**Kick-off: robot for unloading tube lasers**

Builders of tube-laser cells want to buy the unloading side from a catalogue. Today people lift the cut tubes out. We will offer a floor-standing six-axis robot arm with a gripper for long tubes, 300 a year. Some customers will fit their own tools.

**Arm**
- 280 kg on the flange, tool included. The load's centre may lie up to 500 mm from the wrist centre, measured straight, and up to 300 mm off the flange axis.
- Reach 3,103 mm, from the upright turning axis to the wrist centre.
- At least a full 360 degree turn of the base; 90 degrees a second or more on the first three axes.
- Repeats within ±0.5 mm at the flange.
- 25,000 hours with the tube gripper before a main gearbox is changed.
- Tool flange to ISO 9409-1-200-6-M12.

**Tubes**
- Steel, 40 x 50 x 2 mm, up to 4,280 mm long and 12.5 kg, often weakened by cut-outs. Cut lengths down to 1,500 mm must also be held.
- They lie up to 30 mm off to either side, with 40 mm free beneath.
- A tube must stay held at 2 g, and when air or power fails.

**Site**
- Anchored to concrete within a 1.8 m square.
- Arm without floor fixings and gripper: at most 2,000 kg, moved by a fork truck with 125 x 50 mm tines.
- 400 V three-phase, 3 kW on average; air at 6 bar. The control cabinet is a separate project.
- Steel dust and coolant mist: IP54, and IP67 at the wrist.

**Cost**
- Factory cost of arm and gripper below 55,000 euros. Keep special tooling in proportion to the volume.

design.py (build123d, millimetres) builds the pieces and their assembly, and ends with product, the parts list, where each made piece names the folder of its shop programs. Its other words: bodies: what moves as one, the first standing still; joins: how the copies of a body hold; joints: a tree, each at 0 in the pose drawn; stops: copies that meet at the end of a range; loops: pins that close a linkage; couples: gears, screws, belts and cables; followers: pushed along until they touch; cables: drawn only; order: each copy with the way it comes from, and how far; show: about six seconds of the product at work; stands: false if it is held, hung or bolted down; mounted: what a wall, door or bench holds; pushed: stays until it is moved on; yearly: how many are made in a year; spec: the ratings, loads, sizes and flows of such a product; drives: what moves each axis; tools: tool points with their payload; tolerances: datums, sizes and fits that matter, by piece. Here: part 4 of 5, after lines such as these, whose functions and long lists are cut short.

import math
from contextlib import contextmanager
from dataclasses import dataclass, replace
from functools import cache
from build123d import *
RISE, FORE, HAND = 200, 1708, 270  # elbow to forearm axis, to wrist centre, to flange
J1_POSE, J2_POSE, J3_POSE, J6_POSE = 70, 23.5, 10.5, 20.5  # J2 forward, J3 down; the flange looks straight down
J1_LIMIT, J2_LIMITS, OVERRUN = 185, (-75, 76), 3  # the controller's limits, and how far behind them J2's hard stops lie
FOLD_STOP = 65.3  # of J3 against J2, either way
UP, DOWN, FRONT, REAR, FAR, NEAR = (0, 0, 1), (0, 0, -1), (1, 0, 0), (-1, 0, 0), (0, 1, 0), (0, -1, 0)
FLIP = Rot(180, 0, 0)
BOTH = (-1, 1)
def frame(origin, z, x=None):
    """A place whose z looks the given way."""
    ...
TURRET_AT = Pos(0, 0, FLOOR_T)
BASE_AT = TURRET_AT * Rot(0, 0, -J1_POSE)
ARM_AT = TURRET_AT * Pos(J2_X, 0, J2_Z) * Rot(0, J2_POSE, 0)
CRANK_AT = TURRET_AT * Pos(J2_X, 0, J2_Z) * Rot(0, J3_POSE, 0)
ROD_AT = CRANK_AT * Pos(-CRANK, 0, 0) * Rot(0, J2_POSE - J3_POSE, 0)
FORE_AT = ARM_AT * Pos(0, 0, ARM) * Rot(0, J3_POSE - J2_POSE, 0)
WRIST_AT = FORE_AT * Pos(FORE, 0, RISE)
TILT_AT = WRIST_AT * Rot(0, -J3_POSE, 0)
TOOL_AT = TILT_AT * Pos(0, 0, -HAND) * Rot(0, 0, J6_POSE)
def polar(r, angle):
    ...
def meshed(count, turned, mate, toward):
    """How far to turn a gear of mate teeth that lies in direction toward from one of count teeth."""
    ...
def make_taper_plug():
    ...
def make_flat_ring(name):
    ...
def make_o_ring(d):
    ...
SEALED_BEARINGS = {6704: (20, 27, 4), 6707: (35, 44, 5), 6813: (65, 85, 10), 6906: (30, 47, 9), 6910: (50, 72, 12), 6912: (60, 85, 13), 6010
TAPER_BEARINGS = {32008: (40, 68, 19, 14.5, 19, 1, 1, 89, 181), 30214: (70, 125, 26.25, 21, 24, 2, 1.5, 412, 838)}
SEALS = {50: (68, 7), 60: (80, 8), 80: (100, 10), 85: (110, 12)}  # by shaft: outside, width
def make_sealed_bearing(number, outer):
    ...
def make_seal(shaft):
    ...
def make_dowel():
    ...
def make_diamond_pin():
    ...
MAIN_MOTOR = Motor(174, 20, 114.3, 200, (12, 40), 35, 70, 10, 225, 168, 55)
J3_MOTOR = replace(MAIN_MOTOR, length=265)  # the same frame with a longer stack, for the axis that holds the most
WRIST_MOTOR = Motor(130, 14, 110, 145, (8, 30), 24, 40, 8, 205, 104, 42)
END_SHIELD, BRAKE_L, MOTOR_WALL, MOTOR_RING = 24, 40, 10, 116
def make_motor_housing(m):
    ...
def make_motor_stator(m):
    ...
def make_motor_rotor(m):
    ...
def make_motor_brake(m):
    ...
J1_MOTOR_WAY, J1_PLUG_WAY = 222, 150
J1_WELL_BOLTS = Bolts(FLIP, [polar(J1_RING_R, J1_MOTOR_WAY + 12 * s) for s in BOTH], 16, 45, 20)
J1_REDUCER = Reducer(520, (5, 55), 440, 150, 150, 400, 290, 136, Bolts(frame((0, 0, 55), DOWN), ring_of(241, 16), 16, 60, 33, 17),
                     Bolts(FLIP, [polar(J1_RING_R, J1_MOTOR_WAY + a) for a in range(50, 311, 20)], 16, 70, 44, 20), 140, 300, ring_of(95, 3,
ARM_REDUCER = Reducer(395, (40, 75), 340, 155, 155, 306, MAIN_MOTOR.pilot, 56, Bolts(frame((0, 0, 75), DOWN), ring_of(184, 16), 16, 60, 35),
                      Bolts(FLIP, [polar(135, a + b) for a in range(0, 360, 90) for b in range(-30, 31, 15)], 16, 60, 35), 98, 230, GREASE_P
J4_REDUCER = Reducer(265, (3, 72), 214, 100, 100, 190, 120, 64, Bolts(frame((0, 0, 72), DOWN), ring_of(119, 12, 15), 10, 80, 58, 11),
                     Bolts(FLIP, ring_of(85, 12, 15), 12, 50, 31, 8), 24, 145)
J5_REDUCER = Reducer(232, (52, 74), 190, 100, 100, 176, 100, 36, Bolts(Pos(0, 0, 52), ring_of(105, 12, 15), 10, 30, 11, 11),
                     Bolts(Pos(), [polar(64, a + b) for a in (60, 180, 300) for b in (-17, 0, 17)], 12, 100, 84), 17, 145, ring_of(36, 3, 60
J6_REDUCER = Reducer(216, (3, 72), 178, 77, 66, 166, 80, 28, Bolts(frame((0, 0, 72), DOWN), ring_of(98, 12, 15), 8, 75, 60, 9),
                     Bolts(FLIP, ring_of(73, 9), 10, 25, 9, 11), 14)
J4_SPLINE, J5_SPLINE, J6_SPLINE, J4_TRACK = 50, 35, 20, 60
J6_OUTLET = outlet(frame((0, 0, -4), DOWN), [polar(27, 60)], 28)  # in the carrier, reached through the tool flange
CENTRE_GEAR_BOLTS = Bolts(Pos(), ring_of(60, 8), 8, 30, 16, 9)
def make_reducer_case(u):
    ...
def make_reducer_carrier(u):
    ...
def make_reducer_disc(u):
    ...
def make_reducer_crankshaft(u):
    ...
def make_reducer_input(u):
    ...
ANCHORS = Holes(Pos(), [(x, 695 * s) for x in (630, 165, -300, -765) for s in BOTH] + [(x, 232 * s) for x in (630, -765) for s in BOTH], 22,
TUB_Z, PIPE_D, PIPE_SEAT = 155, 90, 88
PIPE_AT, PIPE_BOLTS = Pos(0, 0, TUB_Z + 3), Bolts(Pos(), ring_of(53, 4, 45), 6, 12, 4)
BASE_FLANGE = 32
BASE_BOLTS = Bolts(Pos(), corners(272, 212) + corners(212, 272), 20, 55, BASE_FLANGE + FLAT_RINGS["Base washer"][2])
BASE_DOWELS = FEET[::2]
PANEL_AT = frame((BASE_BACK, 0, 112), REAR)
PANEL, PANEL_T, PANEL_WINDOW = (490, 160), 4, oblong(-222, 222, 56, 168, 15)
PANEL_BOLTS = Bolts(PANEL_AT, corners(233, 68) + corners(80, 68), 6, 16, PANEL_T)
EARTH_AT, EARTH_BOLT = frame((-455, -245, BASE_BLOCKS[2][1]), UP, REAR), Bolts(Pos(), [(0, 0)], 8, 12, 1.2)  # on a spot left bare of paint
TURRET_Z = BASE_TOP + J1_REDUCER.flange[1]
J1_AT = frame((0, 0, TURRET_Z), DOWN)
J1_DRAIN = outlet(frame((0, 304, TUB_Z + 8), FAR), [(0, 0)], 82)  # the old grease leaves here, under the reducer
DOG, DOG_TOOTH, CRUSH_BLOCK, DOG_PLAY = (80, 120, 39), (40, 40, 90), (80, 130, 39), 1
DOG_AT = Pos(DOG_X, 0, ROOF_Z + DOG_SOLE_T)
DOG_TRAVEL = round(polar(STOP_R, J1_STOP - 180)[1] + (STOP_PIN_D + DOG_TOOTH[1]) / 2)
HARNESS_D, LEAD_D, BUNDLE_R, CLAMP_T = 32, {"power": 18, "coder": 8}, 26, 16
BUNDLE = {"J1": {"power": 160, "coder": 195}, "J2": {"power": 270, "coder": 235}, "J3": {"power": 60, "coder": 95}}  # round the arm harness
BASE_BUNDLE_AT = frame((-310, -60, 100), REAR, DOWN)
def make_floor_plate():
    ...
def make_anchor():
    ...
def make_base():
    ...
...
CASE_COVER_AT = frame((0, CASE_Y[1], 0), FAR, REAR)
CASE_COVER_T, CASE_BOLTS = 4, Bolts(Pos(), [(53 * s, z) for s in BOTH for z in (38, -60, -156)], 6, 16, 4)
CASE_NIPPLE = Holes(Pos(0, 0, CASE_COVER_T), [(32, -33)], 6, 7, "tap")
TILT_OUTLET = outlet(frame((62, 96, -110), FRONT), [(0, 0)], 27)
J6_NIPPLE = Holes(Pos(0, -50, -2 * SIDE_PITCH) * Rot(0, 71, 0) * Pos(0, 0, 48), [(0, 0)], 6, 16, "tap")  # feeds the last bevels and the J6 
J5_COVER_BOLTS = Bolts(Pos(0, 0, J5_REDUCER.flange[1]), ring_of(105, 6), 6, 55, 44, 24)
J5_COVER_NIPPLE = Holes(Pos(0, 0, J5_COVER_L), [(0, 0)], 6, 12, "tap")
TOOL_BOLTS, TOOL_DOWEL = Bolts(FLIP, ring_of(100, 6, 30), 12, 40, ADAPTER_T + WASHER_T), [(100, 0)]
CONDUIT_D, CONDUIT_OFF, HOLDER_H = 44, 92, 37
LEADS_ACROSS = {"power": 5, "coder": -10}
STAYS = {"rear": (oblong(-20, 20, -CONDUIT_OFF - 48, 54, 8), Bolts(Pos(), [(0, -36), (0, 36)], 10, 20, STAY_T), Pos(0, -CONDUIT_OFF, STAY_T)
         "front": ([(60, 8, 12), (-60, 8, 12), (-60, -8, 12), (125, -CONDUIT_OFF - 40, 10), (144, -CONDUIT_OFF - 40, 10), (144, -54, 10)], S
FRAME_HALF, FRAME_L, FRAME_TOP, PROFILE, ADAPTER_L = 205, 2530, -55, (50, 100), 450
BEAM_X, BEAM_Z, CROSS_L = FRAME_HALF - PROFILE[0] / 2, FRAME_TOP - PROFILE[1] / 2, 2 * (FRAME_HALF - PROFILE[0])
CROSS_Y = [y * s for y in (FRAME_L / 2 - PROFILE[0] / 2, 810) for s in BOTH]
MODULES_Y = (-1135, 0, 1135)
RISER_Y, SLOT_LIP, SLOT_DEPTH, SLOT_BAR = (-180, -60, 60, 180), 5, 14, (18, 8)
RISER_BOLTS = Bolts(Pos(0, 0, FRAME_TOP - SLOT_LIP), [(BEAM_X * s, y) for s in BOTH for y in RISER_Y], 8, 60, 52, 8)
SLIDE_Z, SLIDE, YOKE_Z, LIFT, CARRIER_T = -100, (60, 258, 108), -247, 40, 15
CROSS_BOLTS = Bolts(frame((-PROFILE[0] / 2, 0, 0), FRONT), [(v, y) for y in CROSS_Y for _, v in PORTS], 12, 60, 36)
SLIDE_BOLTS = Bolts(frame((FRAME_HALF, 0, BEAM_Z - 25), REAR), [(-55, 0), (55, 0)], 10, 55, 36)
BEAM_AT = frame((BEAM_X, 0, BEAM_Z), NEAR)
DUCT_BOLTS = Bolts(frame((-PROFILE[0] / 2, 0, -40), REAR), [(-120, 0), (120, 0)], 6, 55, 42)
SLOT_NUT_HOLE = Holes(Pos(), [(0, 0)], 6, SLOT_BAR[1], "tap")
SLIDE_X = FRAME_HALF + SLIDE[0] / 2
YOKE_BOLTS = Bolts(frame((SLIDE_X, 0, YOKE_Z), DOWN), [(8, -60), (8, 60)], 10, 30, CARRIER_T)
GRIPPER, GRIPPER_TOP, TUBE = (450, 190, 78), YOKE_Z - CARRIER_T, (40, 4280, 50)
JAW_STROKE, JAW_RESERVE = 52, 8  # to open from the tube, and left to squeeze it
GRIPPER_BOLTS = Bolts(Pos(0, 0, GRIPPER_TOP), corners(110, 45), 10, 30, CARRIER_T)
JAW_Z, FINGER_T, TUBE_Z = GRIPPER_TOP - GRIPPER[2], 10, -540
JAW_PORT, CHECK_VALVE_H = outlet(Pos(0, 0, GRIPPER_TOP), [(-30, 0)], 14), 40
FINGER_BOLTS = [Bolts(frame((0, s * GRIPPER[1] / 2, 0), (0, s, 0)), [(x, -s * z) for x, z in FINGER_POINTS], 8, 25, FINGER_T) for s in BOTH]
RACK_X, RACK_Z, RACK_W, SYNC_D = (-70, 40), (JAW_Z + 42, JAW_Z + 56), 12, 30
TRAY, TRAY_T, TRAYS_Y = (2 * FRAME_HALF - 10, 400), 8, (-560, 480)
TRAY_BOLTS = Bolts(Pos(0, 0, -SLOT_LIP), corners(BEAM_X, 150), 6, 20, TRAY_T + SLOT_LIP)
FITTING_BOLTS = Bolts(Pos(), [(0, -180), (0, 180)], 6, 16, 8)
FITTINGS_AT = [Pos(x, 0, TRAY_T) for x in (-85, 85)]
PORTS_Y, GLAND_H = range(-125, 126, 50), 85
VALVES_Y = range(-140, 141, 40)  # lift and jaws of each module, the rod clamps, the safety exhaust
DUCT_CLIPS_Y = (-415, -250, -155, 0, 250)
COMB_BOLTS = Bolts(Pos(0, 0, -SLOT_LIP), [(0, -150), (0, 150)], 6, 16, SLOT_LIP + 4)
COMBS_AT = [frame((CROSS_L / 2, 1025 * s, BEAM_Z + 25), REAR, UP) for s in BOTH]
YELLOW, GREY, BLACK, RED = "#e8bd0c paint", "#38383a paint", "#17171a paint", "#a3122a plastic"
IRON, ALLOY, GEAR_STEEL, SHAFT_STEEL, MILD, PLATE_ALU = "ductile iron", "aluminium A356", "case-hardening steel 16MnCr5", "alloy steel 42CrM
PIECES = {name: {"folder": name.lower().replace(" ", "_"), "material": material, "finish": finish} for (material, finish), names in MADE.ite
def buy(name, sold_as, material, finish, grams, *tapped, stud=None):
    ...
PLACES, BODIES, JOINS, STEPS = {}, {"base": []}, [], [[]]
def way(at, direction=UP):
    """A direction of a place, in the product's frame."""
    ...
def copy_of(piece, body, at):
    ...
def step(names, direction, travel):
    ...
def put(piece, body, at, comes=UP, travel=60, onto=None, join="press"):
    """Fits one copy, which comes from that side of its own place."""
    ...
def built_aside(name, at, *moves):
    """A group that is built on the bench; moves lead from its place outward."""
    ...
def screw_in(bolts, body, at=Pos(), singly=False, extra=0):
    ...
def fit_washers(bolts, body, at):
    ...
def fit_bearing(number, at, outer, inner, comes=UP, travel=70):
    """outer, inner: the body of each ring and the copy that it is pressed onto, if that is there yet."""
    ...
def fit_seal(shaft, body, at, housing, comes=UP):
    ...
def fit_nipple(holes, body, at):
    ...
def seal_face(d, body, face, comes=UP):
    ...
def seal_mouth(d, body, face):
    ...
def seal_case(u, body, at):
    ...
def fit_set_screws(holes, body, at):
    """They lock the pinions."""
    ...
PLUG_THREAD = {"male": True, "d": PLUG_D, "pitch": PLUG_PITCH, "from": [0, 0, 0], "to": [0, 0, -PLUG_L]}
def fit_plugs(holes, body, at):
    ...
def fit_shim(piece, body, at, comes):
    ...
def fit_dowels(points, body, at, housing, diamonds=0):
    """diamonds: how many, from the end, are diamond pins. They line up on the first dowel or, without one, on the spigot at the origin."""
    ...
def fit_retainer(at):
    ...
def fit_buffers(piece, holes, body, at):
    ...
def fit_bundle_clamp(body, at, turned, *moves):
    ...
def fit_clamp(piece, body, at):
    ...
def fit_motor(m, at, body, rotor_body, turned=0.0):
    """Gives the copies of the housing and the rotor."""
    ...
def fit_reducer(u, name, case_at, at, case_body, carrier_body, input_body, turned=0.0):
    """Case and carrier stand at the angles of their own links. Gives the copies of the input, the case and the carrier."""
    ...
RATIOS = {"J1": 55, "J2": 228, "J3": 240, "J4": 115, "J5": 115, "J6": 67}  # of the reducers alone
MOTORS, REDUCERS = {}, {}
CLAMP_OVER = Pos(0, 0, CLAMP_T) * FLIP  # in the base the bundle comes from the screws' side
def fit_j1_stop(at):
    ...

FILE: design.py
def build_base():
    put("Floor plate", "base", BASE_AT)
    buy("Anchor", "bonded anchor M20 with nut and washer", "steel", "zinc steel", 300)
    step([copy_of("Anchor", "base", BASE_AT * at) for at in ANCHORS.places], UP, 40)
    fit_dowels(BASE_DOWELS, "base", BASE_AT, "Floor plate-1", diamonds=1)
    with built_aside("base", Pos(), (0, 0, 60)):
        put("Base", "base", BASE_AT)
        fit_bundle_clamp("base", BASE_AT * BASE_BUNDLE_AT, CLAMP_OVER, (0, 0, 40), (180, 0, 0))
        fit_plugs(J1_DRAIN, "base", BASE_AT)
    PIECES["Base washer"] = {"bought": f"ISO7089 M{BASE_BOLTS.size}", "finish": "blackened steel"}
    step([copy_of("Base washer", "base", BASE_AT * Pos(x, y, BASE_FLANGE)) for x, y in BASE_BOLTS.points], UP, 20)
    screw_in(BASE_BOLTS, "base", BASE_AT)
    fit_j1_stop(BASE_AT * DOG_AT)
    buy("Earth lug", "cable lug DIN 46234 8-16", "copper", "tin", 6)
    put("Earth lug", "base", BASE_AT * EARTH_AT)
    screw_in(EARTH_BOLT, "base", BASE_AT * EARTH_AT)
    seal_mouth(PIPE_SEAT, "base", BASE_AT * PIPE_AT)
    buy("Pipe grommet", "edge protector for a 76 mm bore", "rubber", "black rubber", 12)
    with built_aside("cable pipe", Pos(), (0, 0, 140)):
        pipe = put("Cable pipe", "base", BASE_AT * PIPE_AT)
        put("Pipe grommet", "base", BASE_AT * PIPE_AT * Pos(0, 0, CABLE_PIPE.start) * FLIP, UP, 20, pipe)
    screw_in(PIPE_BOLTS, "base", BASE_AT * PIPE_AT)
    panel = BASE_AT * PANEL_AT
    buy("Air union", "bulkhead push-in union M16 for 10 mm tube", "brass", "nickel", 45, stud=(UNION_D, 16))
    PIECES["Union nut"] = {"bought": f"ISO4035 M{UNION_D}"}
    with built_aside("panel", panel, (0, 0, 60)):
        put("Connector panel", "base", panel)
        put("Air union", "base", panel * UNION_AT)
        put("Union nut", "base", panel * UNION_AT * Pos(0, 0, -PANEL_T) * FLIP)
    screw_in(PANEL_BOLTS, "base", BASE_AT)
    buy("Connector", "heavy-duty modular connector 16B 690 V 80 A, keyed, with hood", "aluminium", "#77787a paint", 450)
    for at in SOCKETS_AT:
        put("Connector", "base", panel * at)
        screw_in(SOCKET_BOLTS, "base", panel * at)
    for part, grams in (("box", 180), ("lid", 45)):
        buy(f"Battery {part}", "panel battery box for four D cells, 6 V, with lid, blocking diode and 0.5 A fuse", "ABS", "black plastic", grams)
    buy("Cell", "alkaline cell LR20 1.5 V", "steel", "#2c3138 paint", 140)
    put("Battery box", "base", panel * BATTERY_AT, UP, 80)
    step([copy_of("Cell", "base", panel * BATTERY_AT * Pos(x, y, 3 - CELL[1])) for x, y in CELLS], way(panel), 70)
    put("Battery lid", "base", panel * BATTERY_AT)
    screw_in(BATTERY_BOLTS, "base", panel * BATTERY_AT)

def build_turret():
    reducer, gear = TURRET_AT * J1_AT, TURRET_AT * Pos(0, 0, GEAR_Z)
    seal_case(J1_REDUCER, "base", BASE_AT * J1_AT)
    REDUCERS["J1"] = fit_reducer(J1_REDUCER, "J1", BASE_AT * J1_AT, reducer, "base", "turret", "J1 input")
    screw_in(J1_REDUCER.case_bolts, "base", BASE_AT * J1_AT)
    put("Centre gear", "J1 input", gear, UP, 80)
    screw_in(CENTRE_GEAR_BOLTS, "J1 input", gear)
    with built_aside("turret", Pos(), (0, 0, 200)):
        turret = put("Turret", "turret", TURRET_AT)
        put("Stop pin", "turret", TURRET_AT * STOP_PIN_AT, UP, 60, turret)
        for at in WELL_RINGS_AT:
            seal_face(WELL_RING, "turret", TURRET_AT * at, DOWN)
    screw_in(J1_REDUCER.carrier_bolts, "turret", reducer)
    screw_in(J1_WELL_BOLTS, "turret", reducer)
    fit_seal(PIPE_TRACK, "turret", TURRET_AT * PIPE_SEAL_AT * Pos(0, 0, SEALS[PIPE_TRACK][1]) * FLIP, turret, DOWN)
    put("Pipe grommet", "base", BASE_AT * PIPE_AT * Pos(0, 0, PIPE_TOP), UP, 20, "Cable pipe-1")
    fit_bearing(6906, TURRET_AT * J1_PINION_AT, ("turret", turret), ("J1 rotor", None))
    seal_face(MOTOR_RING, "turret", TURRET_AT * J1_MOTOR_AT * FLIP)
    turned = meshed(CENTRE_TEETH.count, 0, J1_PINION_TEETH.count, J1_MOTOR_WAY)
    with built_aside("J1 motor", Pos(), (0, 0, 200)):
        MOTORS["J1"] = fit_motor(MAIN_MOTOR, TURRET_AT * J1_MOTOR_AT, "turret", "J1 rotor", J1_PLUG_WAY - turned)
        put("J1 pinion", "J1 rotor", pinion := TURRET_AT * J1_PINION_AT * Rot(0, 0, turned), DOWN, 80)
        fit_set_screws(J1_PINION_SCREW, "J1 rotor", pinion)
    screw_in(MAIN_MOTOR.bolts, "turret", TURRET_AT * J1_MOTOR_AT)
    fit_nipple(TURRET_NIPPLE, "turret", TURRET_AT)
    fit_plugs(TURRET_OUTLET, "turret", TURRET_AT)
    fit_bundle_clamp("turret", TURRET_AT * TURRET_BUNDLE_AT, Pos(), (0, 0, 20), (60, 0, 0), (0, 0, 750))
    for holes in BUFFERS:
        fit_buffers("Stop buffer", holes, "turret", TURRET_AT)
    put("Zero plate", "turret", TURRET_AT * ZERO_PLATE_AT)
    screw_in(ZERO_BOLTS, "turret", TURRET_AT * ZERO_PLATE_AT)
    for k, at in enumerate(TURRET_AT * at for at in POCKETS_AT):
        with built_aside(f"fork pocket {k + 1}", at, (0, 0, 60)):
            put("Fork pocket", "turret", at, UP, 20, put("Pocket plate", "turret", at), "weld")
        screw_in(POCKET_BOLTS, "turret", at)


def build_shoulder():
    near, far = (TURRET_AT * at for at in PLATES_AT)
    with built_aside("arm and crank", Pos(), (0, 0, 700)):
        arm = put("Lower arm", "lower arm", ARM_AT)
        put("Crank journal", "lower arm", ARM_AT * JOURNAL_AT, UP, 80, arm)
        fit_buffers("Fold buffer", FOLD_BUFFER, "lower arm", ARM_AT)
        fit_clamp("Harness clamp", "lower arm", ARM_AT * ARM_CLAMP_AT)
        buy("Harness guide", "snap-in cable guide ring for a 104 mm hole, polyurethane", "TPU", "black plastic", 90)
        put("Harness guide", "lower arm", ARM_AT * GUIDE_AT, UP, 40, arm)
        with built_aside("crank", Pos(), (0, 70, 0), (-300, 0, -300)):
            ring = CRANK_AT * DRUM_AT
            fit_dowels(DRUM_DOWEL, "crank", ring * FLIP, put("Crank drum", "crank", ring))
            with built_aside("plugged crank", Pos(), (0, -100, 0)):
                fit_bearing(23026, ARM_AT * JOURNAL_AT, ("crank", put("Crank", "crank", CRANK_AT)), ("lower arm", None), DOWN)
                fit_plugs(CRANK_PLUGS, "crank", CRANK_AT)
            screw_in(CRANK_BOLTS, "crank", ring)
            fit_plugs(DRUM_PLUGS, "crank", ring)
    for axis, link, case_at, at, clamp_at in (("J2", "lower arm", ARM_AT * J2_AT, near, LEAD_CLAMPS_AT[0]), ("J3", "crank", ring * DRUM_REDUCER_AT, far, LEAD_CLAMPS_AT[1])):
        seal_case(ARM_REDUCER, link, case_at)
        REDUCERS[axis] = fit_reducer(ARM_REDUCER, axis, case_at, at * PLATE_REDUCER_AT, link, "turret", f"{axis} rotor")
        screw_in(ARM_REDUCER.case_bolts, link, case_at)
        fit_dowels(PLATE_DOWELS, "turret", at, "Turret-1", diamonds=2)
        put("Cheek plate", "turret", at)
        screw_in(PLATE_BOLTS, "turret", at)
        screw_in(ARM_REDUCER.carrier_bolts, "turret", at * PLATE_REDUCER_AT)
        seal_face(MOTOR_RING, "turret", at * PLATE_MOTOR_AT * FLIP)
        MOTORS[axis] = fit_motor(SHOULDER_MOTORS[axis], SHOULDER_MOTORS_AT[axis], "turret", f"{axis} rotor", -SHOULDER_PLUGS[axis])
        screw_in(MAIN_MOTOR.bolts, "turret", at * PLATE_MOTOR_AT)
        fit_nipple(PLATE_NIPPLE, "turret", at)
        fit_plugs(PLATE_OUTLET, "turret", at)
        fit_clamp("Lead clamp", "turret", at * clamp_at)
    put("Cable cover", "lower arm", ARM_AT * ARM_BACK)
    screw_in(COVER_BOLTS, "lower arm", ARM_AT * ARM_BACK)


SHOULDER_MOTORS = {"J2": MAIN_MOTOR, "J3": J3_MOTOR}
SHOULDER_PLUGS = {"J2": 90, "J3": -90}  # both look down
SHOULDER_MOTORS_AT = {axis: TURRET_AT * at * PLATE_MOTOR_AT * Rot(0, 0, turn) for at, (axis, turn) in zip(PLATES_AT, SHOULDER_PLUGS.items())}
# The bevels that the long shafts carry have a gap toward their mates
BEVELS_AT = {"J5": WRIST_AT * frame((0, 0, 0), REAR, NEAR), "J6": WRIST_AT * frame((0, 0, 0), REAR, FAR)}
EXTENSION_AT = FORE_AT * on_axis(JOINT_X)


def fit_drive_shaft(axis, number, seat):
    """A shaft is welded up, gets its gear and middle bearing, and goes in from the back. seat: the body and copy that hold its gear's bearing."""
    body, at, middle = f"{axis} shaft", FORE_AT * on_axis(GEARS_X[axis]), FORE_AT * on_axis(SLEEVE_X)
    rear, front = at * Pos(0, 0, SHAFT_SOCKETS[axis].start), EXTENSION_AT * J4_AT * Pos(0, 0, J4_SOCKET) if axis == "J4" else BEVELS_AT[axis] * Pos(0, 0, FORE - SHAFT_ENDS[axis])
    _, inner = fit_bearing(number, at * Pos(0, 0, SHAFT_SOCKETS[axis].end - SEALED_BEARINGS[number][2]), seat, (body, None), DOWN)
    if axis == "J4":
        fit_retainer(FORE_AT * GEAR_RETAINER_AT)
    with built_aside(body, FORE_AT, (-1900, 0, 0)):
        sleeve = put(f"{axis} shaft sleeve", body, middle)
        tubes = put(f"{axis} rear tube", body, rear * Pos(0, 0, STUB_L), DOWN, 30, sleeve, "weld"), put(f"{axis} shaft tube", body, middle * Pos(0, 0, SLEEVE_L), UP, 30, sleeve, "weld")
        ends = put(f"{axis} rear end", body, rear, DOWN, 30, tubes[0], "weld"), put(f"{axis} shaft end", body, front, DOWN, 30, tubes[1], "weld")
        gear = put(f"{axis} shaft gear", body, at, DOWN, 40, ends[0])
        if axis in MIDDLE_BEARINGS:
            fit_bearing(MIDDLE_BEARINGS[axis], middle * Pos(0, 0, SLEEVE_SHOULDER), (seat[0], None), (body, sleeve), UP, 800)
    JOINS.append([gear, inner, "glue" if axis in MIDDLE_BEARINGS else "press"])


def build_elbow():
    hubs = [FORE_AT * frame((0, 0, 0), (0, s, 0)) for s in BOTH]
    with built_aside("bushed forearm", FORE_AT, (0, 0, 300)):
        forearm = put("Forearm", "forearm", FORE_AT)
        for hub in hubs:
            put("Elbow bush", "forearm", hub, UP, 70, forearm)
        for ties in (*SIDE_TIES, BULKHEAD_TIES):
            fit_plugs(ties, "forearm", FORE_AT)
    put("Elbow shaft", "forearm", hubs[1], UP, 400)
    for hub, ear in zip(hubs, (ARM_AT * at for at in EARS_AT)):
        put("Elbow spacer", "forearm", hub, UP, 70)
        fit_seal(80, "lower arm", ear * Pos(0, 0, -49), "Lower arm-1")
        fit_bearing(30214, ear * Pos(0, 0, -CUP_DEPTH) * FLIP, ("lower arm", None), ("forearm", None), DOWN)
        put("Elbow disc", "forearm", hub)
        screw_in(DISC_BOLTS, "forearm", hub)
    for ear in (ARM_AT * at for at in EARS_AT):
        fit_shim("Elbow shim", "lower arm", ear * Pos(0, 0, -CUP_DEPTH), UP)
        put("Elbow cap", "lower arm", ear)
        screw_in(CAP_BOLTS, "lower arm", ear)
    fit_dowels(TAIL_DOWELS, "forearm", FORE_AT * TAIL_FACE, forearm)
    put("Tail", "forearm", FORE_AT, REAR)
    screw_in(TAIL_BOLTS, "forearm", FORE_AT)
    with built_aside("rod", ROD_AT, (-160, 0, 0)):
        rod = put("Rod", "rod", ROD_AT)
        for k, eye in enumerate(ROD_AT * at for at in EYES_AT):
            body = ("crank", "forearm")[k // 2]
            if k % 2:
                put("Rod spacer", body, eye * Pos(0, 0, -ROD_RIB), UP, 40)
            fit_bearing(32008, eye, ("rod", rod), (body, None))
            fit_seal(50, "rod", eye * Pos(0, 0, TAPER_BEARINGS[32008][2]), rod)
    for body, fork, at in (("crank", "Crank-1", CRANK_AT * PIN_AT), ("forearm", "Tail-1", FORE_AT * PIN_AT)):
        put("Rod pin", body, at, UP, 90, fork)
        put("Pin sleeve", body, at, DOWN, 45)
        screw_in(PIN_BOLT, body, at)
    fit_drive_shaft("J4", 6813, ("forearm", forearm))
    seal_mouth(JOINT_PILOT, "forearm", EXTENSION_AT)
    fit_dowels(JOINT_DOWEL, "forearm", EXTENSION_AT, forearm, diamonds=1)
    with built_aside("extension", EXTENSION_AT, (0, 0, EXTENSION_L)):
        extension = put("Forearm extension", "forearm", EXTENSION_AT)
        fit_bearing(6010, EXTENSION_AT * WEB_BEARING_AT, ("forearm", extension), ("J4 shaft", None))
        fit_retainer(EXTENSION_AT * WEB_AT)
        fit_plugs(FRONT_TIES, "forearm", EXTENSION_AT)
    fit_washers(JOINT_BOLTS, "forearm", EXTENSION_AT)
    screw_in(JOINT_BOLTS, "forearm", EXTENSION_AT, singly=True)
    fit_seal(J4_TRACK, "forearm", EXTENSION_AT * Pos(0, 0, WEB_SEAL_Z), extension)
    fit_nipple(EXTENSION_NIPPLE, "forearm", EXTENSION_AT)
    fit_plugs(EXTENSION_OUTLET, "forearm", EXTENSION_AT)
    fit_nipple(FORE_NIPPLE, "forearm", FORE_AT)
    fit_plugs(FORE_OUTLET, "forearm", FORE_AT)


def fit_bevel(axis, body, at, bearing):
    """A bevel goes into its bearing with its shim."""
    with built_aside(f"{body} bevel", at, (0, 0, -40)):
        bevel = put(f"{axis} bevel gear", body, at, onto=bearing)
        fit_shim(f"{axis} bevel shim", body, at * Pos(0, 0, (J5_BEVEL if axis == "J5" else J6_BEVEL).outer[-2][1]), UP)
    return bevel


def fit_cross_shaft(at, body, turning, housing):
    """A trunnion with its bevel, shaft and bearings goes in from the far side."""
    with built_aside(turning, at, (0, 0, 100)):
        sleeve = put("Trunnion", body, at, onto=housing)
        _, inner = fit_bearing(6906, at * Pos(0, 0, TRUNNION.start), (body, None), (turning, None), DOWN)
        shaft = put("Cross shaft", turning, at, UP, 80, fit_bevel("J6", turning, at, inner))
        _, outer = fit_bearing(6906, at * Pos(0, 0, SIDE_GEAR.start), (body, sleeve), (turning, None))
    return shaft, outer


def build_wrist():
    seal_case(J4_REDUCER, "forearm", EXTENSION_AT * J4_AT)
    REDUCERS["J4"] = fit_reducer(J4_REDUCER, "J4", EXTENSION_AT * J4_AT, EXTENSION_AT * J4_AT, "forearm", "wrist", "J4 shaft")
    screw_in(J4_REDUCER.case_bolts, "forearm", EXTENSION_AT * J4_AT)
    with built_aside("wrist body", WRIST_AT, (60, 0, 0)):
        sleeve = put("Bevel cartridge", "wrist", WRIST_AT * BACKWARD)
        _, inner = fit_bearing(6910, BEVELS_AT["J5"] * Pos(0, 0, CARTRIDGE.start), ("wrist", sleeve), ("J5 shaft", None), DOWN)
        bevel = fit_bevel("J5", "J5 shaft", BEVELS_AT["J5"], inner)
        _, inner = fit_bearing(6906, BEVELS_AT["J6"] * Pos(0, 0, TRUNNION.start), ("J5 shaft", bevel), ("J6 shaft", None), DOWN)
        fit_bevel("J6", "J6 shaft", BEVELS_AT["J6"], inner)
        body = put("Wrist body", "wrist", WRIST_AT, FRONT, 260, sleeve)
    screw_in(J4_REDUCER.carrier_bolts, "wrist", EXTENSION_AT * J4_AT, singly=True)
    fit_plugs(WRIST_OUTLET, "wrist", WRIST_AT)

    housing = put("Tilt housing", "tilt", TILT_AT, DOWN, 230)
    cross = 180 / J6_MITRE.count + J3_POSE
    idler = meshed(SIDE_TEETH.count, cross, SIDE_TEETH.count, -90)
    last = meshed(SIDE_TEETH.count, idler, SIDE_TEETH.count, -90)
    axes = [TILT_AT * at * Rot(0, 0, turned) for at, turned in zip(SIDE_AXES, (cross, idler, last))]
    held = [fit_cross_shaft(axes[0], "wrist", "cross shaft", body), fit_cross_shaft(axes[2], "tilt", "side shaft", housing)]
    fit_bearing(6912, axes[0] * Pos(0, 0, TRUNNION.outer[2][1]), ("tilt", housing), ("wrist", "Trunnion-1"))
    for at, turning, (shaft, ring) in zip(axes[::2], ("cross shaft", "side shaft"), held):
        JOINS.append([put("Side gear", turning, at, UP, 40, shaft), ring, "press"])
    with built_aside("idler", axes[1], (0, 0, 50)):  # the gear's bore lets an anvil reach the inner ring, and then a punch the pin's end
        _, inner = fit_bearing(6906, axes[1] * Pos(0, 0, IDLER_PIN.outer[1][1]), ("idler", put("Idler gear", "idler", axes[1])), ("tilt", None), DOWN)
        JOINS.append([put("Idler pin", "tilt", axes[1], DOWN, 30, inner), housing, "press"])
    put("Gear cover", "tilt", cover := TILT_AT * CASE_COVER_AT)
    screw_in(CASE_BOLTS, "tilt", cover)
    fit_nipple(CASE_NIPPLE, "tilt", cover)
    fit_plugs(TILT_OUTLET, "tilt", TILT_AT)
    fit_nipple(J6_NIPPLE, "tilt", TILT_AT)

    seal_case(J5_REDUCER, "tilt", TILT_AT * J5_AT)
    with built_aside("J5 reducer", Pos(), (0, -130, 0)):
        turned = 180 + 180 / J5_MITRE.count
        REDUCERS["J5"] = fit_reducer(J5_REDUCER, "J5", ring := TILT_AT * J5_AT, WRIST_AT * J5_AT, "tilt", "wrist", "J5 input", turned)
        put("J5 bevel gear", "J5 input", WRIST_AT * frame((0, 0, 0), NEAR) * Rot(0, 0, turned), DOWN, 40, REDUCERS["J5"][0])
    screw_in(J5_REDUCER.carrier_bolts, "wrist", WRIST_AT * J5_AT)
    screw_in(J5_REDUCER.case_bolts, "tilt", ring)
    with built_aside("J5 cover", ring, (0, 0, 60)):
        put("J5 cover", "tilt", ring * J5_COVER_BOLTS.at)
        seal_mouth(J5_REDUCER.body_d, "tilt", ring * J5_COVER_BOLTS.at * FLIP)
    screw_in(J5_COVER_BOLTS, "tilt", ring)
    fit_nipple(J5_COVER_NIPPLE, "tilt", ring * J5_COVER_BOLTS.at)

    seal_case(J6_REDUCER, "tilt", TILT_AT * J6_AT)
    with built_aside("J6 reducer", Pos(), (0, 0, -60)):
        turned = 90 + 180 / J6_MITRE.count + (last + 90)
        REDUCERS["J6"] = fit_reducer(J6_REDUCER, "J6", TILT_AT * J6_AT, TOOL_AT * Pos(0, 0, FLANGE_T), "tilt", "tool", "J6 input", turned - J6_POSE)
        put("J6 bevel gear", "J6 input", TILT_AT * Pos(0, 0, -2 * SIDE_PITCH) * Rot(0, 0, turned) * FLIP, DOWN, 40, REDUCERS["J6"][0])
    screw_in(J6_REDUCER.case_bolts, "tilt", TILT_AT * J6_AT)
    flange = put("Tool flange", "tool", TOOL_AT, DOWN)
    screw_in(J6_REDUCER.carrier_bolts, "tool", TOOL_AT * Pos(0, 0, FLANGE_T))
    fit_plugs(J6_OUTLET, "tool", TOOL_AT * Pos(0, 0, FLANGE_T))
    fit_dowels(TOOL_DOWEL, "tool", TOOL_AT * FLIP, flange)


def build_wrist_drive():
    fit_drive_shaft("J5", 6910, ("J4 shaft", "J4 shaft gear-1"))
    fit_drive_shaft("J6", 6906, ("J5 shaft", "J5 shaft gear-1"))
    back = FORE_AT * on_axis(BACK_X)
    fit_dowels(MOTOR_PLATE_DOWELS, "forearm", back * FLIP, "Forearm-1", diamonds=1)
    put("Motor plate", "forearm", back, DOWN)
    screw_in(MOTOR_PLATE_BOLTS, "forearm", back)
    for axis, (_, toward, plugs) in WRIST_MOTORS.items():
        at, turned = back * WRIST_MOTORS_AT[axis], meshed(SHAFT_TEETH[axis].count, 0, PINION_TEETH[axis].count, toward) - plugs
        seal_face(MOTOR_RING, "forearm", at * FLIP)
        with built_aside(f"{axis} motor", FORE_AT, (-100, 0, 0)):
            MOTORS[axis] = fit_motor(WRIST_MOTOR, at, "forearm", f"{axis} rotor", turned)
            put(f"{axis} pinion", f"{axis} rotor", at * Rot(0, 0, turned), UP, 50)
            fit_set_screws(PINION_SCREW, f"{axis} rotor", at * Rot(0, 0, turned))
        screw_in(WRIST_MOTOR.bolts, "forearm", at)


STAYS_AT = {"rear": FORE_AT * FORE_BOSSES.at * Pos(FORE_BOSSES.points[2][0], 0), "front": EXTENSION_AT * EXTENSION_PAD}


def build_dress():
    buy("Harness splitter", "moulded harness breakout, 1 to 8 ways", "PA6", "black plastic", 300)
    put("Harness splitter", "forearm", FORE_AT * SPLITTER_AT, UP, 90)
    screw_in(SPLITTER_BOLTS, "forearm", FORE_AT * SPLITTER_AT)
    put("Connector bracket", "forearm", bracket := FORE_AT * BRACKET_AT)
    screw_in(BRACKET_BOLTS, "forearm", bracket)
    for at in TOOL_SOCKETS_AT:
        put("Connector", "forearm", bracket * at)
        screw_in(SOCKET_BOLTS, "forearm", bracket * at)
    buy("Conduit holder", "conduit holder for 44 mm corrugated conduit", "PA6", "black plastic", 60)
    for which, (_, bolts, holder) in STAYS.items():
        put(f"{which.title()} conduit stay", "forearm", at := STAYS_AT[which])
        screw_in(bolts, "forearm", at)
        put("Conduit holder", "forearm", at * holder)
        screw_in(HOLDER_BOLTS, "forearm", at * holder)


SIDES = {"far": TOOL_AT, "near": TOOL_AT * Rot(0, 0, 180)}
TRAYS_AT = [TOOL_AT * Pos(0, y, FRAME_TOP) for y in TRAYS_Y]


def fit_slot_nuts(bolts, at, comes):
    buy("Slot nut", "slot nut M6 for a 10 mm slot", "steel", "zinc steel", 20, SLOT_NUT_HOLE)
    for place in sorted(bolts.tapped.places, key=lambda p: p.position.Y * comes[1]):
        put("Slot nut", "tool", at * place, comes, FRAME_L / 2)

def build_gripper():
    with built_aside("gripper frame", TOOL_AT, (0, 0, -60)):
        put("Frame beam", "tool", TOOL_AT * BEAM_AT)
        buy("Slotted duct", "slotted wiring duct 40 x 40 x 360", "PVC", "#1c2430 plastic", 120)
        for at, comes in zip(COMBS_AT, (NEAR, FAR)):
            fit_slot_nuts(COMB_BOLTS, TOOL_AT * at, comes)
            put("Slotted duct", "tool", TOOL_AT * at)
            screw_in(COMB_BOLTS, "tool", TOOL_AT * at)
        step([copy_of("Cross beam", "tool", TOOL_AT * frame((0, y, BEAM_Z), FRONT)) for y in CROSS_Y], way(TOOL_AT, REAR), 30)
        screw_in(CROSS_BOLTS, "tool", TOOL_AT * BEAM_AT, extra=20)
        put("Frame beam", "tool", SIDES["near"] * BEAM_AT, FRONT)
        screw_in(CROSS_BOLTS, "tool", SIDES["near"] * BEAM_AT, extra=20)
        for at in SIDES.values():
            put("Slot bar", "tool", at * Pos(BEAM_X, 0, FRAME_TOP - SLOT_LIP), FAR, 1550)
            put("Riser", "tool", at * Pos(BEAM_X, 0) * Rot(0, 0, 180))
        put("Centring ring", "tool", TOOL_AT, UP, 30, put("Adapter plate", "tool", TOOL_AT))
        screw_in(RISER_BOLTS, "tool", TOOL_AT)
    fit_washers(TOOL_BOLTS, "tool", TOOL_AT)
    screw_in(TOOL_BOLTS, "tool", TOOL_AT)

    cylinder, gripper = "guided air cylinder 40 x 40 with pilot check valve, 6 bar", "long-stroke parallel gripper: two air cylinders 50 x 60 tied by rack and pinion, spring-applied rod clamp, 6 bar"
    buy("Lift cylinder body", cylinder, "aluminium", "aluminium", 3000, SLIDE_BOLTS.tapped)
    buy("Lift cylinder yoke", cylinder, "steel", "steel", 1900, YOKE_BOLTS.tapped)
    buy("Gripper body", gripper, "aluminium", BLACK, 10000, GRIPPER_BOLTS.tapped, JAW_PORT)
    buy("Gripper jaw", gripper, "aluminium", "#4a4a4c paint", 2400, *(bolts.tapped for bolts in FINGER_BOLTS))
    buy("Gripper pinion", gripper, "steel", "steel", 100)
    buy("Check valve", "pilot-operated check valve M10x1 for 8 mm tube, with manual release, 10 bar", "brass", "nickel", 45)
    PIECES["Check valve"]["threads"] = [PLUG_THREAD]
    for k, y in enumerate(MODULES_Y, 1):
        module, lift = TOOL_AT * Pos(0, y), f"lift {k}"
        halves = {"far": module, "near": module * Rot(0, 0, 180)}
        for at in halves.values():
            step([copy_of("Lift cylinder body", "tool", at), copy_of("Lift cylinder yoke", lift, at)], way(at, FRONT), 40)
            screw_in(SLIDE_BOLTS, "tool", at, extra=20)
        with built_aside(f"gripper {k}", module, (0, 0, -60)):
            step([copy_of("Gripper body", lift, module), copy_of("Gripper pinion", f"jaw pinion {k}", module), *(copy_of("Gripper jaw", f"{which} jaw {k}", at) for which, at in halves.items())], UP, 0)
            put("Check valve", lift, module * JAW_PORT.places[0], UP, 20)
            put("Carrier plate", lift, module)
            screw_in(GRIPPER_BOLTS, lift, module)
        for which, at in halves.items():
            screw_in(YOKE_BOLTS, lift, at)
            for s, bolts in zip(BOTH, FINGER_BOLTS):
                put("Finger", f"{which} jaw {k}", at * frame((0, s * (GRIPPER[1] + FINGER_T) / 2 + FINGER_T / 2, 0), NEAR), (0, 0, -s), 20)
                screw_in(bolts, f"{which} jaw {k}", at)

    buy("Valve terminal", "valve terminal, six bistable 5/2 valves, one spring-return 3/2 valve, two-channel safety exhaust valve, non-return valve and pressure switch, 24 V 10 W", "aluminium", "#c9cbcc plastic", 3200)
    buy("Signal block", "fieldbus input block with conduit gland and air feed-through, five M12 ports, 24 V", "PA6", "#9a9c9e plastic", 600)
    buy("Air vessel", "air reservoir 1 l, 16 bar, with foot", "stainless steel 304", "stainless steel", 1100)
    for at, fittings, comes in zip(TRAYS_AT, (("Valve terminal", "Signal block"), (None, "Air vessel")), (NEAR, FAR)):
        fit_slot_nuts(TRAY_BOLTS, at, comes)
        put("Tray", "tool", at)
        screw_in(TRAY_BOLTS, "tool", at)
        for piece, place in zip(fittings, FITTINGS_AT):
            if piece:
                put(piece, "tool", at * place)
                screw_in(FITTING_BOLTS, "tool", at * place)
    buy("Cable duct", "aluminium cable duct 42 x 48 x 1020", "aluminium", "aluminium", 1500)
    put("Cable duct", "tool", riser := TOOL_AT * Pos(-BEAM_X, 0), REAR)
    screw_in(DUCT_BOLTS, "tool", riser)
    buy("Duct clip", "retaining clip for a 42 x 48 cable duct", "PA6", "black plastic", 2)
    for y in DUCT_CLIPS_Y:
        put("Duct clip", "tool", riser * Pos(0, y), REAR, 50, "Cable duct-1", "clamp")
    buy("End cap", "end cap for a 50 x 100 slotted profile", "PA6", "black plastic", 24)
    for k, at in enumerate(SIDES.values(), 1):
        for end in (Pos(), FLIP):
            put("End cap", "tool", at * BEAM_AT * end * Pos(0, 0, FRAME_L / 2), UP, 20, f"Frame beam-{k}")
    buy("Workpiece", "laser-cut steel tube 40 x 50 x 2, 4280 long", MILD, "#d8d8dc paint", 12500)
    PIECES["Workpiece"]["prop"] = True
    put("Workpiece", "lift 2", TOOL_AT, NEAR, (TUBE[1] + FRAME_L) / 2)


for build in (build_base, build_turret, build_shoulder, build_elbow, build_wrist, build_wrist_drive, build_dress, build_gripper):
    build()


# ---------------------------------------------------------------- motion
def hinge(name, on, moves, at, direction=UP, span=None):
    return {"name": name, "type": "hinge", "on": on, "moves": moves, "at": at.position, "axis": way(at, direction), **({"range": span} if span else {})}


def slide(name, on, at, direction, stroke):
    return {"name": name, "type": "slide", "on": on, "moves": name, "at": at.position, "axis": way(at, direction), "range": [0, stroke]}


def geared(follows, drive, ratio, between, unit=False):
    return {"follows": follows, "drive": drive, "ratio": ratio, "between": between, **({"unit": True} if unit else {})}


J5_POSE = 90 - J3_POSE
# J3 counts against the floor. At each J2 angle the controller opens only J2 - 65 to J2 + 58 of it, in which the parallelogram
# doesn't fold, and keeps the wrist off the floor; the range given is the sum of all those parts
# Ranges are the bare robot's. With this gripper and its conduit the controller narrows J4 to J6
# The controller ends each range. Behind it J1 stops through its dog at 187 either way, J2 on the chin's buffers, and J3 where the
# rod meets the arm's buffer, which is no fixed angle but moves with J2.
JOINTS = [
    hinge("J1", "base", "turret", TURRET_AT * Pos(0, 0, TURRET_Z), UP, [s * J1_LIMIT - J1_POSE for s in BOTH]),
    {**slide("stop dog", "base", BASE_AT * DOG_AT * Pos(0, 0, DOG[2] / 2), FAR, DOG_TRAVEL), "range": [-DOG_TRAVEL, DOG_TRAVEL]},
    hinge("J2", "turret", "lower arm", ARM_AT * Pos(0, ARM_FACE), FAR, [limit - J2_POSE for limit in J2_LIMITS]),
    hinge("J3", "turret", "crank", CRANK_AT * Pos(0, CRANK_FACE + DRUM_L), FAR, [-90 - J3_POSE, 134 - J3_POSE]),
    hinge("elbow", "lower arm", "forearm", FORE_AT, FAR, [J2_POSE + s * FOLD_STOP - J3_POSE for s in BOTH]),
    hinge("rod foot", "crank", "rod", ROD_AT * Pos(0, ROD_MID), FAR),
    hinge("J4", "forearm", "wrist", FORE_AT * on_axis(BAND_X), UP, [-360, 360]),
    hinge("J5", "wrist", "tilt", WRIST_AT, FAR, [-125 - J5_POSE, 125 - J5_POSE]),
    hinge("J6", "tilt", "tool", TILT_AT * J6_AT, UP, [-360 - J6_POSE, 360 - J6_POSE]),
    hinge("J1 input", "turret", "J1 input", TURRET_AT * Pos(0, 0, TURRET_Z)),
    hinge("J1 rotor", "turret", "J1 rotor", TURRET_AT * J1_MOTOR_AT, DOWN),
    *(hinge(f"{axis} rotor", "turret", f"{axis} rotor", Pos(at.position), FAR) for axis, at in SHOULDER_MOTORS_AT.items()),
    *(hinge(f"{axis} rotor", "forearm", f"{axis} rotor", FORE_AT * on_axis(BACK_X) * at) for axis, at in WRIST_MOTORS_AT.items()),
    hinge("J4 shaft", "forearm", "J4 shaft", FORE_AT * on_axis(BULKHEAD_X)),
    hinge("J5 shaft", "wrist", "J5 shaft", WRIST_AT * Pos(-60, 0), FRONT),
    hinge("J6 shaft", "wrist", "J6 shaft", WRIST_AT * Pos(-44, 0), FRONT),
    hinge("J5 input", "wrist", "J5 input", WRIST_AT * J5_AT),
    hinge("cross shaft", "wrist", "cross shaft", TILT_AT * SIDE_AXES[0] * Pos(0, 0, 60)),
    hinge("idler", "tilt", "idler", TILT_AT * SIDE_AXES[1] * Pos(0, 0, 96)),
    hinge("side shaft", "tilt", "side shaft", TILT_AT * SIDE_AXES[2] * Pos(0, 0, 60)),
    hinge("J6 input", "tilt", "J6 input", TILT_AT * J6_AT, DOWN),
    *(slide(f"lift {k}", "tool", TOOL_AT * Pos(SLIDE_X, y, SLIDE_Z - 50), DOWN, LIFT) for k, y in enumerate(MODULES_Y, 1)),
    # A jaw's 0 is where it presses on the tube; without a tube it closes 8 mm further
    *(slide(f"{which} jaw {k}", f"lift {k}", TOOL_AT * Pos(0, y, JAW_Z + 27), out, JAW_STROKE) for k, y in enumerate(MODULES_Y, 1) for which, out in (("far", FRONT), ("near", REAR))),
    *(hinge(f"jaw pinion {k}", f"lift {k}", f"jaw pinion {k}", TOOL_AT * Pos(0, y, sum(RACK_Z) / 2), DOWN) for k, y in enumerate(MODULES_Y, 1)),
]
STOPS = [*({"joint": "stop dog", "at": s * DOG_TRAVEL, "between": ["Stop dog-1", f"Crush block-{k}"]} for k, s in enumerate(BOTH, 1)),
         *({"joint": "J2", "at": limit + s * OVERRUN - J2_POSE, "between": ["Lower arm-1", f"Stop buffer-{k}"]} for s, limit, k in zip(BOTH, J2_LIMITS, (4, 1)))]
# The wrist drive is a differential: the J5 motor also turns with J4, the J6 motor with J4 and J5. Each couple follows its
# own axis only, and "with" names only the nearest axis
COUPLES = [
    geared("J1 input", "J1", RATIOS["J1"], REDUCERS["J1"][::2], True),
    geared("J1 rotor", "J1 input", -CENTRE_TEETH.count / J1_PINION_TEETH.count, ["J1 pinion-1", "Centre gear-1"]),
    *(geared(f"{axis} rotor", axis, RATIOS[axis], REDUCERS[axis][:2], True) for axis in SHOULDER_PLUGS),
    geared("J4 shaft", "J4", RATIOS["J4"], REDUCERS["J4"][::2], True),
    geared("J5 input", "J5", RATIOS["J5"], REDUCERS["J5"][:2], True),
    geared("J5 shaft", "J5 input", 1, ["J5 bevel gear-1", "J5 bevel gear-2"]),
    geared("J6 input", "J6", -RATIOS["J6"], REDUCERS["J6"][::2], True),
    geared("side shaft", "J6 input", -1, ["J6 bevel gear-3", "J6 bevel gear-4"]),
    geared("idler", "side shaft", -1, ["Idler gear-1", "Side gear-2"]),
    geared("cross shaft", "idler", -1, ["Side gear-1", "Idler gear-1"]),
    geared("J6 shaft", "cross shaft", 1, ["J6 bevel gear-1", "J6 bevel gear-2"]),
    *(geared(f"{axis} rotor", f"{axis} shaft", -SHAFT_TEETH[axis].count / PINION_TEETH[axis].count, [f"{axis} pinion-1", f"{axis} shaft gear-1"]) for axis in WRIST_MOTORS),
    *(geared(f"jaw pinion {k}", f"far jaw {k}", math.degrees(2 / SYNC_D), [f"Gripper pinion-{k}", f"Gripper jaw-{2 * k - 1}"], True) for k in (1, 2, 3)),
    *(geared(f"near jaw {k}", f"jaw pinion {k}", math.radians(SYNC_D / 2), [f"Gripper jaw-{2 * k}", f"Gripper pinion-{k}"], True) for k in (1, 2, 3)),
]
# N m rated and peak, degrees a second: motors of 40, 50 (J3) and 12 N m at stall through their ratios, at 90 % for a reducer alone
# and 85 % behind gears, and 2.5 times that at the peak; or what the reducer bears, if that is less. The J2 and J3 units bear 17500 N m
# at start and stop, where the amplifiers' current limits hold them, and last 6000 h with 7000 N m at 15 rpm, which is 9700 N m at the
# 5 rpm that these axes average. With 280 kg at the wrist's full 1700 N m, J2 holds 6900 N m and J3 8500, which gives 9400 h; with this
# gripper J3 holds 4900. A motor's kW is its output without end; a fast lift draws its peak for about a second.
RATINGS = {"J1": (4900, 12250, 110), "J2": (8200, 17500, 105), "J3": (9700, 17500, 100), "J4": (1700, 4200, 125), "J5": (1700, 4200, 125), "J6": (950, 2400, 205)}
DRIVES = [{"joint": axis, "by": MOTORS[axis], "rated": rated, "peak": peak, "speed": speed, "brake": True, **({"with": f"J{int(axis[1]) - 1}"} if axis > "J4" else {})} for axis, (rated, peak, speed) in RATINGS.items()]
# N at 6 bar. Two cylinders on one valve share each lift, and "by" names the first
for k in (1, 2, 3):
    DRIVES.append({"joint": f"lift {k}", "by": [f"Lift cylinder body-{2 * k - 1}", f"Lift cylinder yoke-{2 * k - 1}"], "rated": 1260, "peak": 1500, "speed": 200})
    DRIVES.append({"joint": f"far jaw {k}", "by": [f"Gripper body-{k}", f"Gripper jaw-{2 * k - 1}"], "rated": 1150, "peak": 1150, "speed": 150, "brake": True})  # on each jaw


# ---------------------------------------------------------------- cables and hoses
def run(body, at, *points):
    return [(body, (at * Pos(*point)).position) for point in points]


def cable(d, finish, *runs):
    """A line from corner to corner, each rounded as widely as its two legs allow."""
    bodies, points = zip(*(corner for each in runs for corner in each))
    legs = [b - a for a, b in zip(points, points[1:])]
    bends = [0, *(math.tan(math.radians(a.get_angle(b)) / 2) + 0.05 for a, b in zip(legs, legs[1:])), 0]
    radii = [0.95 * leg.length / (a + b + 0.01) for leg, a, b in zip(legs, bends, bends[1:])]
    ways = [leg.normalized() for leg in legs]
    through = [[bodies[0], points[0], ways[0]]]
    for k in range(1, len(legs)):
        cut = bends[k] * min(radii[k - 1], radii[k])
        through += [[bodies[k], points[k] - ways[k - 1] * cut, ways[k - 1]], [bodies[k], points[k] + ways[k] * cut, ways[k]]]
    return {"d": d, "finish": finish, "through": [*through, [bodies[-1], points[-1], ways[-1]]]}


def up_the_pipe(socket, across, high, r, angle):
    """From the back of the panel through the base's clamp, under the tub, and up through J1 to the turret's clamp."""
    (u, v), (x, y) = polar(r, angle), polar(r, angle + J1_POSE / 2)
    return (run("base", BASE_AT * PANEL_AT * socket, (across, -high, -14), (across, -high, -50)) + run("base", BASE_AT * BASE_BUNDLE_AT * CLAMP_OVER, (u, v, -42), (u, v, CLAMP_T / 2), (u, v, 56))
            + run("base", BASE_AT, (x - 130, y, 40 - x), (x, y, 40 - x), (x, y, 180)) + run("turret", TURRET_AT, (u, v, 440)))


# The leads of J1 pass beside the sweep of rod and crank, and those of J3 under it. For J2 and J3: behind the window, from the middle, high
J1_LEAD_BEND, LEAD_BENDS = (-110, 5, 690), {"J2": (50, 135, 520), "J3": (100, 160, 506)}


def to_shoulder(axis, kind):
    """Out by the cheek's window, through the clamp on the cheek plate, to the motor."""
    k = list(SHOULDER_MOTORS).index(axis)
    s, x, y, (behind, out, high) = BOTH[k], 98 + LEADS_ACROSS[kind], LEADS_ACROSS[kind], LEAD_BENDS[axis]
    return (run("turret", TURRET_AT, (x - behind, CHEEK_MID + out * s, high), (x, CHEEK_MID + 210 * s, 592), (x, CHEEK_MID + 365 * s, 592))
            + run("turret", TURRET_AT * PLATES_AT[k] * LEAD_CLAMPS_AT[k], *((along, y, HOLDER_H) for along in (80, 12, -12, -78))) + to_plug("turret", SHOULDER_MOTORS_AT[axis], SHOULDER_MOTORS[axis], kind, (0, -s, 0)))


def to_plug(body, at, m, kind, side):
    """Into the side of a motor's angled plug."""
    plug = at * (Pos(m.power_plug) * Pos(-12, 0) if kind == "power" else Pos(m.coder_plug) * Pos(-9, 0))
    return run(body, plug, *(Vector(side) * reach for reach in ((66, 16) if kind == "power" else (55, 9))))


SHEATH, HOSE = "black rubber", "#1f6fc4 plastic"
POWER_SOCKET, SIGNAL_SOCKET, ARM_SOCKET = SOCKETS_AT
CABLES = [*(cable(5, SHEATH, run("base", BASE_AT * PANEL_AT * BATTERY_AT, (-40, high, -deep)), run("base", BASE_AT * PANEL_AT * socket, (10, high, -deep), (10, high, -14))) for socket, high, deep in ((SIGNAL_SOCKET, -30, 45), (ARM_SOCKET, -24, 34))),
          cable(7, "#7fa82a plastic", run("base", BASE_AT * PANEL_AT * POWER_SOCKET, (0, -46, 36), (0, -107, 36)), run("base", BASE_AT * EARTH_AT, (93, 0, LUG_END[2]), LUG_END))]
for k, (kind, socket) in enumerate((("power", POWER_SOCKET), ("coder", SIGNAL_SOCKET))):
    ends = {"J1": run("turret", TURRET_AT * Pos(0, -20 * k), J1_LEAD_BEND) + to_plug("turret", TURRET_AT * J1_MOTOR_AT, MAIN_MOTOR, kind, FAR), **{axis: to_shoulder(axis, kind) for axis in SHOULDER_MOTORS}}
    for (axis, end), high in zip(ends.items(), (22, 0, -22)):
        angle = BUNDLE[axis][kind]
        CABLES.append(cable(LEAD_D[kind], SHEATH, up_the_pipe(socket, -4, high, BUNDLE_R, angle), run("turret", TURRET_AT, (*polar(BUNDLE_R, angle), 505)), end))
    for j, (axis, behind) in enumerate((("J5", (-450, -120, 130)), ("J4", (-475, -20, 200)), ("J6", (-450, 120, 116)))):
        y, z = -44 + 13 * j, 22 - 20 * k
        CABLES.append(cable(10 - 3 * k, SHEATH, run("forearm", FORE_AT, (-308, y, z), (-385 - 15 * k, y, z), (-395 - 15 * k, y, 116), Vector(behind) - (18 * k, 0, 0)),
                            to_plug("forearm", FORE_AT * on_axis(BACK_X) * WRIST_MOTORS_AT[axis], WRIST_MOTOR, kind, DOWN)))

# The arm harness is clamped over J1 and on the arm's back, and ends in the splitter. Its free bow in the turret pays out what J2
# takes; the one behind the cable cover pays out the elbow's 280 mm, in a wear sleeve through the guide ring
# It reaches the tail from below and not through the elbow housing
SHOULDER_BOW = run("turret", TURRET_AT, (0, 0, 550), (420, -200, 550), (95, -183, 720)) + run("lower arm", ARM_AT, (-268, -183, 25)) + run("lower arm", ARM_AT * ARM_CLAMP_AT, (-60, 0, HOLDER_H), (72, 0, HOLDER_H))
ELBOW_BOW = run("lower arm", ARM_AT, (75, -110, 450), (100, 170, 500), (105, 125, 720)) + run("lower arm", ARM_AT * GUIDE_AT, (0, 0, -130), (0, 0, 70))
CONDUIT_MOUTH, (VALVES_AT, SIGNALS_AT) = (-191, -150, 45), (TRAYS_AT[0] * at for at in FITTINGS_AT)
CABLES += [
    cable(HARNESS_D, "#55565a rubber", up_the_pipe(ARM_SOCKET, 0, 0, 0, 0), SHOULDER_BOW, ELBOW_BOW, run("forearm", FORE_AT, (-248, -32, -130), (-282, -32, -10))),
    # Behind the socket the air hose enters the harness's sleeve, and leaves it at the splitter; inside it, it isn't drawn
    cable(10, HOSE, run("base", BASE_AT * PANEL_AT * UNION_AT, (0, 0, -16), (0, 0, -70)), run("base", BASE_AT * PANEL_AT * ARM_SOCKET, (-10, 34, -70), (-10, 34, -14))),
    *(cable(d, finish, run("forearm", FORE_AT, (-308, y, -6), (at.position.X, y, -10), (at.position.X, -62, -10))) for d, finish, y, at in zip((8, 10), (SHEATH, HOSE), (-26, -14), TOOL_SOCKETS_AT)),
    cable(10, HOSE, run("forearm", FORE_AT, (-449, -118, 30), (-545, -125, 30), (-610, -130, -55), (-540, -130, -135), (-390, -135, -135), (-290, -140, -45), (-186, -144, 38))),
    cable(10, HOSE, run("forearm", FORE_AT, (-364, -112, -22), (-364, -120, -85), (-300, -140, -75), (-262, -144, -2), (-197, -146, 53))),
    cable(8, "#3f6b55 rubber", run("forearm", FORE_AT, (-428, -112, -22), (-428, -130, -150), (-330, -155, -150), (-275, -155, -22), (-191, -160, 45))),
    cable(5, "#d08a4a rubber", run("forearm", FORE_AT, (-449, -105, 58), (-575, -108, 62), (-660, -112, -50), (-565, -112, -160), (-380, -112, -160), (-270, -125, -50), (-180, -156, 36))),
    cable(8, "#c9cbcc rubber", run("tool", SIGNALS_AT, (0, PORTS_Y[3], 56), (0, PORTS_Y[3], 115), (70, -60, 95)), run("tool", TOOL_AT * Pos(SLIDE_X, MODULES_Y[0]), (0, 0, 20), (0, 0, SLIDE_Z))),
    cable(CONDUIT_D, "black plastic", run("forearm", FORE_AT, CONDUIT_MOUTH, (-62, -170, 145), (150, -135, 335), (330, -CONDUIT_OFF, 340), (760, -CONDUIT_OFF, 340), (1100, -CONDUIT_OFF, 345), (1280, -CONDUIT_OFF, 345), (1400, -CONDUIT_OFF, 345)),
          run("wrist", TILT_AT, (-60, -110, 285)), run("tilt", TILT_AT, (200, -150, 270), (310, -240, 90)), run("tool", SIGNALS_AT, (0, PORTS_Y[-1], 230), (0, PORTS_Y[-1], GLAND_H))),
    cable(10, HOSE, run("tool", SIGNALS_AT, (-32, 152, 24)), run("tool", VALVES_AT, (58, 152, 24))),
    *(cable(6, finish, run("tool", SIGNALS_AT, (-32, -156, z)), run("tool", VALVES_AT, (58, -156, z))) for finish, z in ((SHEATH, 18), ("#d8c020 rubber", 30))),
    cable(10, HOSE, run("tool", VALVES_AT, (20, 168, 26), (20, 260, 26), (20, 330, -40)), run("tool", TRAYS_AT[1] * FITTINGS_AT[1], (0, -400, -40), (0, -232, -40), (0, -232, 56), (0, -165, 56))),
]
for k, y in enumerate(MODULES_Y):
    module, toward, (lifts, jaws) = TOOL_AT * Pos(0, y), 1 if k else -1, VALVES_Y[2 * k:2 * k + 2]
    clamps = VALVES_Y[6] + 12 * (k - 1)
    CABLES += [
        cable(8, HOSE, run("tool", VALVES_AT, (58, lifts, 26), (90, lifts, 26), (90, lifts, -125)), run("tool", module, (-100 + 12 * k, -200 * toward, -180), (-100, -50, -180), (-FRAME_HALF, -50, -180))),
        cable(8, HOSE, run("tool", module, (-FRAME_HALF, 80, -195), (FRAME_HALF, 80, -195))),
        cable(8, HOSE, run("tool", VALVES_AT, (58, jaws, 26), (104, jaws, 26), (104, jaws, -120)), run("tool", module, (-40 + 12 * k, -160 * toward, -172)), run(f"lift {k + 1}", module, (*JAW_PORT.points[0], -172), (*JAW_PORT.points[0], GRIPPER_TOP + CHECK_VALVE_H))),
        cable(6, HOSE, run("tool", VALVES_AT, (58, clamps, 26), (80, clamps, 26), (80, clamps, -110)), run("tool", module, (-70 + 8 * k, -160 * toward, -165)), run(f"lift {k + 1}", module, (-58, 0, -165), (-58, 0, GRIPPER_TOP))),
        cable(5, "#8a8c8e rubber", run("tool", SIGNALS_AT, (0, PORTS_Y[k], 56), (0, PORTS_Y[k], 110), (-50, PORTS_Y[k], 110), (-50, PORTS_Y[k], -120)), run("tool", module, (30 + 8 * k, -160 * toward, -172)), run(f"lift {k + 1}", module, (30, 0, -172), (30, 0, GRIPPER_TOP)))]

if __name__ == "__main__":
    assembly = Compound(children=[
        PLACES["Floor plate"][0] * make_floor_plate(),  # Floor plate-1
        *[at * make_anchor() for at in PLACES["Anchor"]],  # Anchor
        *[at * make_dowel() for at in PLACES["Dowel"]],  # Dowel
        *[at * make_diamond_pin() for at in PLACES["Diamond pin"]],  # Diamond pin
        PLACES["Base"][0] * make_base(),  # Base-1
        *[at * make_bundle_clamp() for at in PLACES["Bundle clamp"]],  # Bundle clamp
        *[at * make_taper_plug() for at in PLACES["Taper plug"]],  # Taper plug
        *[at * make_flat_ring("Base washer") for at in PLACES["Base washer"]],  # Base washer
        PLACES["Dog sole"][0] * make_dog_sole(),  # Dog sole-1
        *[at * make_dog_frame() for at in PLACES["Dog frame"]],  # Dog frame
        *[at * make_crush_block() for at in PLACES["Crush block"]],  # Crush block
        PLACES["Stop dog"][0] * make_stop_dog(),  # Stop dog-1
        PLACES["Dog keeper"][0] * make_dog_keeper(),  # Dog keeper-1
        PLACES["Earth lug"][0] * make_earth_lug(),  # Earth lug-1
        PLACES["O-ring 88"][0] * make_o_ring(88),  # O-ring 88-1
        PLACES["Cable pipe"][0] * make_cable_pipe(),  # Cable pipe-1
        *[at * make_pipe_grommet() for at in PLACES["Pipe grommet"]],  # Pipe grommet
        PLACES["Connector panel"][0] * make_connector_panel(),  # Connector panel-1
        PLACES["Air union"][0] * make_air_union(),  # Air union-1
        PLACES["Union nut"][0] * make_union_nut(),  # Union nut-1
        *[at * make_connector() for at in PLACES["Connector"]],  # Connector
        PLACES["Battery box"][0] * make_battery_box(),  # Battery box-1
        *[at * make_cell() for at in PLACES["Cell"]],  # Cell
        PLACES["Battery lid"][0] * make_battery_lid(),  # Battery lid-1
        PLACES["O-ring 440"][0] * make_o_ring(440),  # O-ring 440-1
        PLACES["J1 reducer input"][0] * make_reducer_input(J1_REDUCER),  # J1 reducer input-1
        PLACES["J1 reducer case"][0] * make_reducer_case(J1_REDUCER),  # J1 reducer case-1
        PLACES["J1 reducer carrier"][0] * make_reducer_carrier(J1_REDUCER),  # J1 reducer carrier-1
        *[at * make_reducer_disc(J1_REDUCER) for at in PLACES["J1 reducer disc"]],  # J1 reducer disc
        *[at * make_reducer_crankshaft(J1_REDUCER) for at in PLACES["J1 reducer crankshaft"]],  # J1 reducer crankshaft
        PLACES["O-ring 300"][0] * make_o_ring(300),  # O-ring 300-1
        PLACES["Centre gear"][0] * make_centre_gear(),  # Centre gear-1
        PLACES["Turret"][0] * make_turret(),  # Turret-1
        PLACES["Stop pin"][0] * make_stop_pin(),  # Stop pin-1
        *[at * make_o_ring(20) for at in PLACES["O-ring 20"]],  # O-ring 20
        PLACES["Seal 85"][0] * make_seal(85),  # Seal 85-1
        *[at * make_sealed_bearing(6906, True) for at in PLACES["Bearing 6906 outer ring"]],  # Bearing 6906 outer ring
        *[at * make_sealed_bearing(6906, False) for at in PLACES["Bearing 6906 inner ring"]],  # Bearing 6906 inner ring
        *[at * make_o_ring(116) for at in PLACES["O-ring 116"]],  # O-ring 116
        *[at * make_motor_housing(MAIN_MOTOR) for at in PLACES["Main motor housing"]],  # Main motor housing
        *[at * make_motor_rotor(MAIN_MOTOR) for at in PLACES["Main motor rotor"]],  # Main motor rotor
        *[at * make_motor_stator(MAIN_MOTOR) for at in PLACES["Main motor stator"]],  # Main motor stator
        *[at * make_motor_brake(MAIN_MOTOR) for at in PLACES["Main motor brake"]],  # Main motor brake
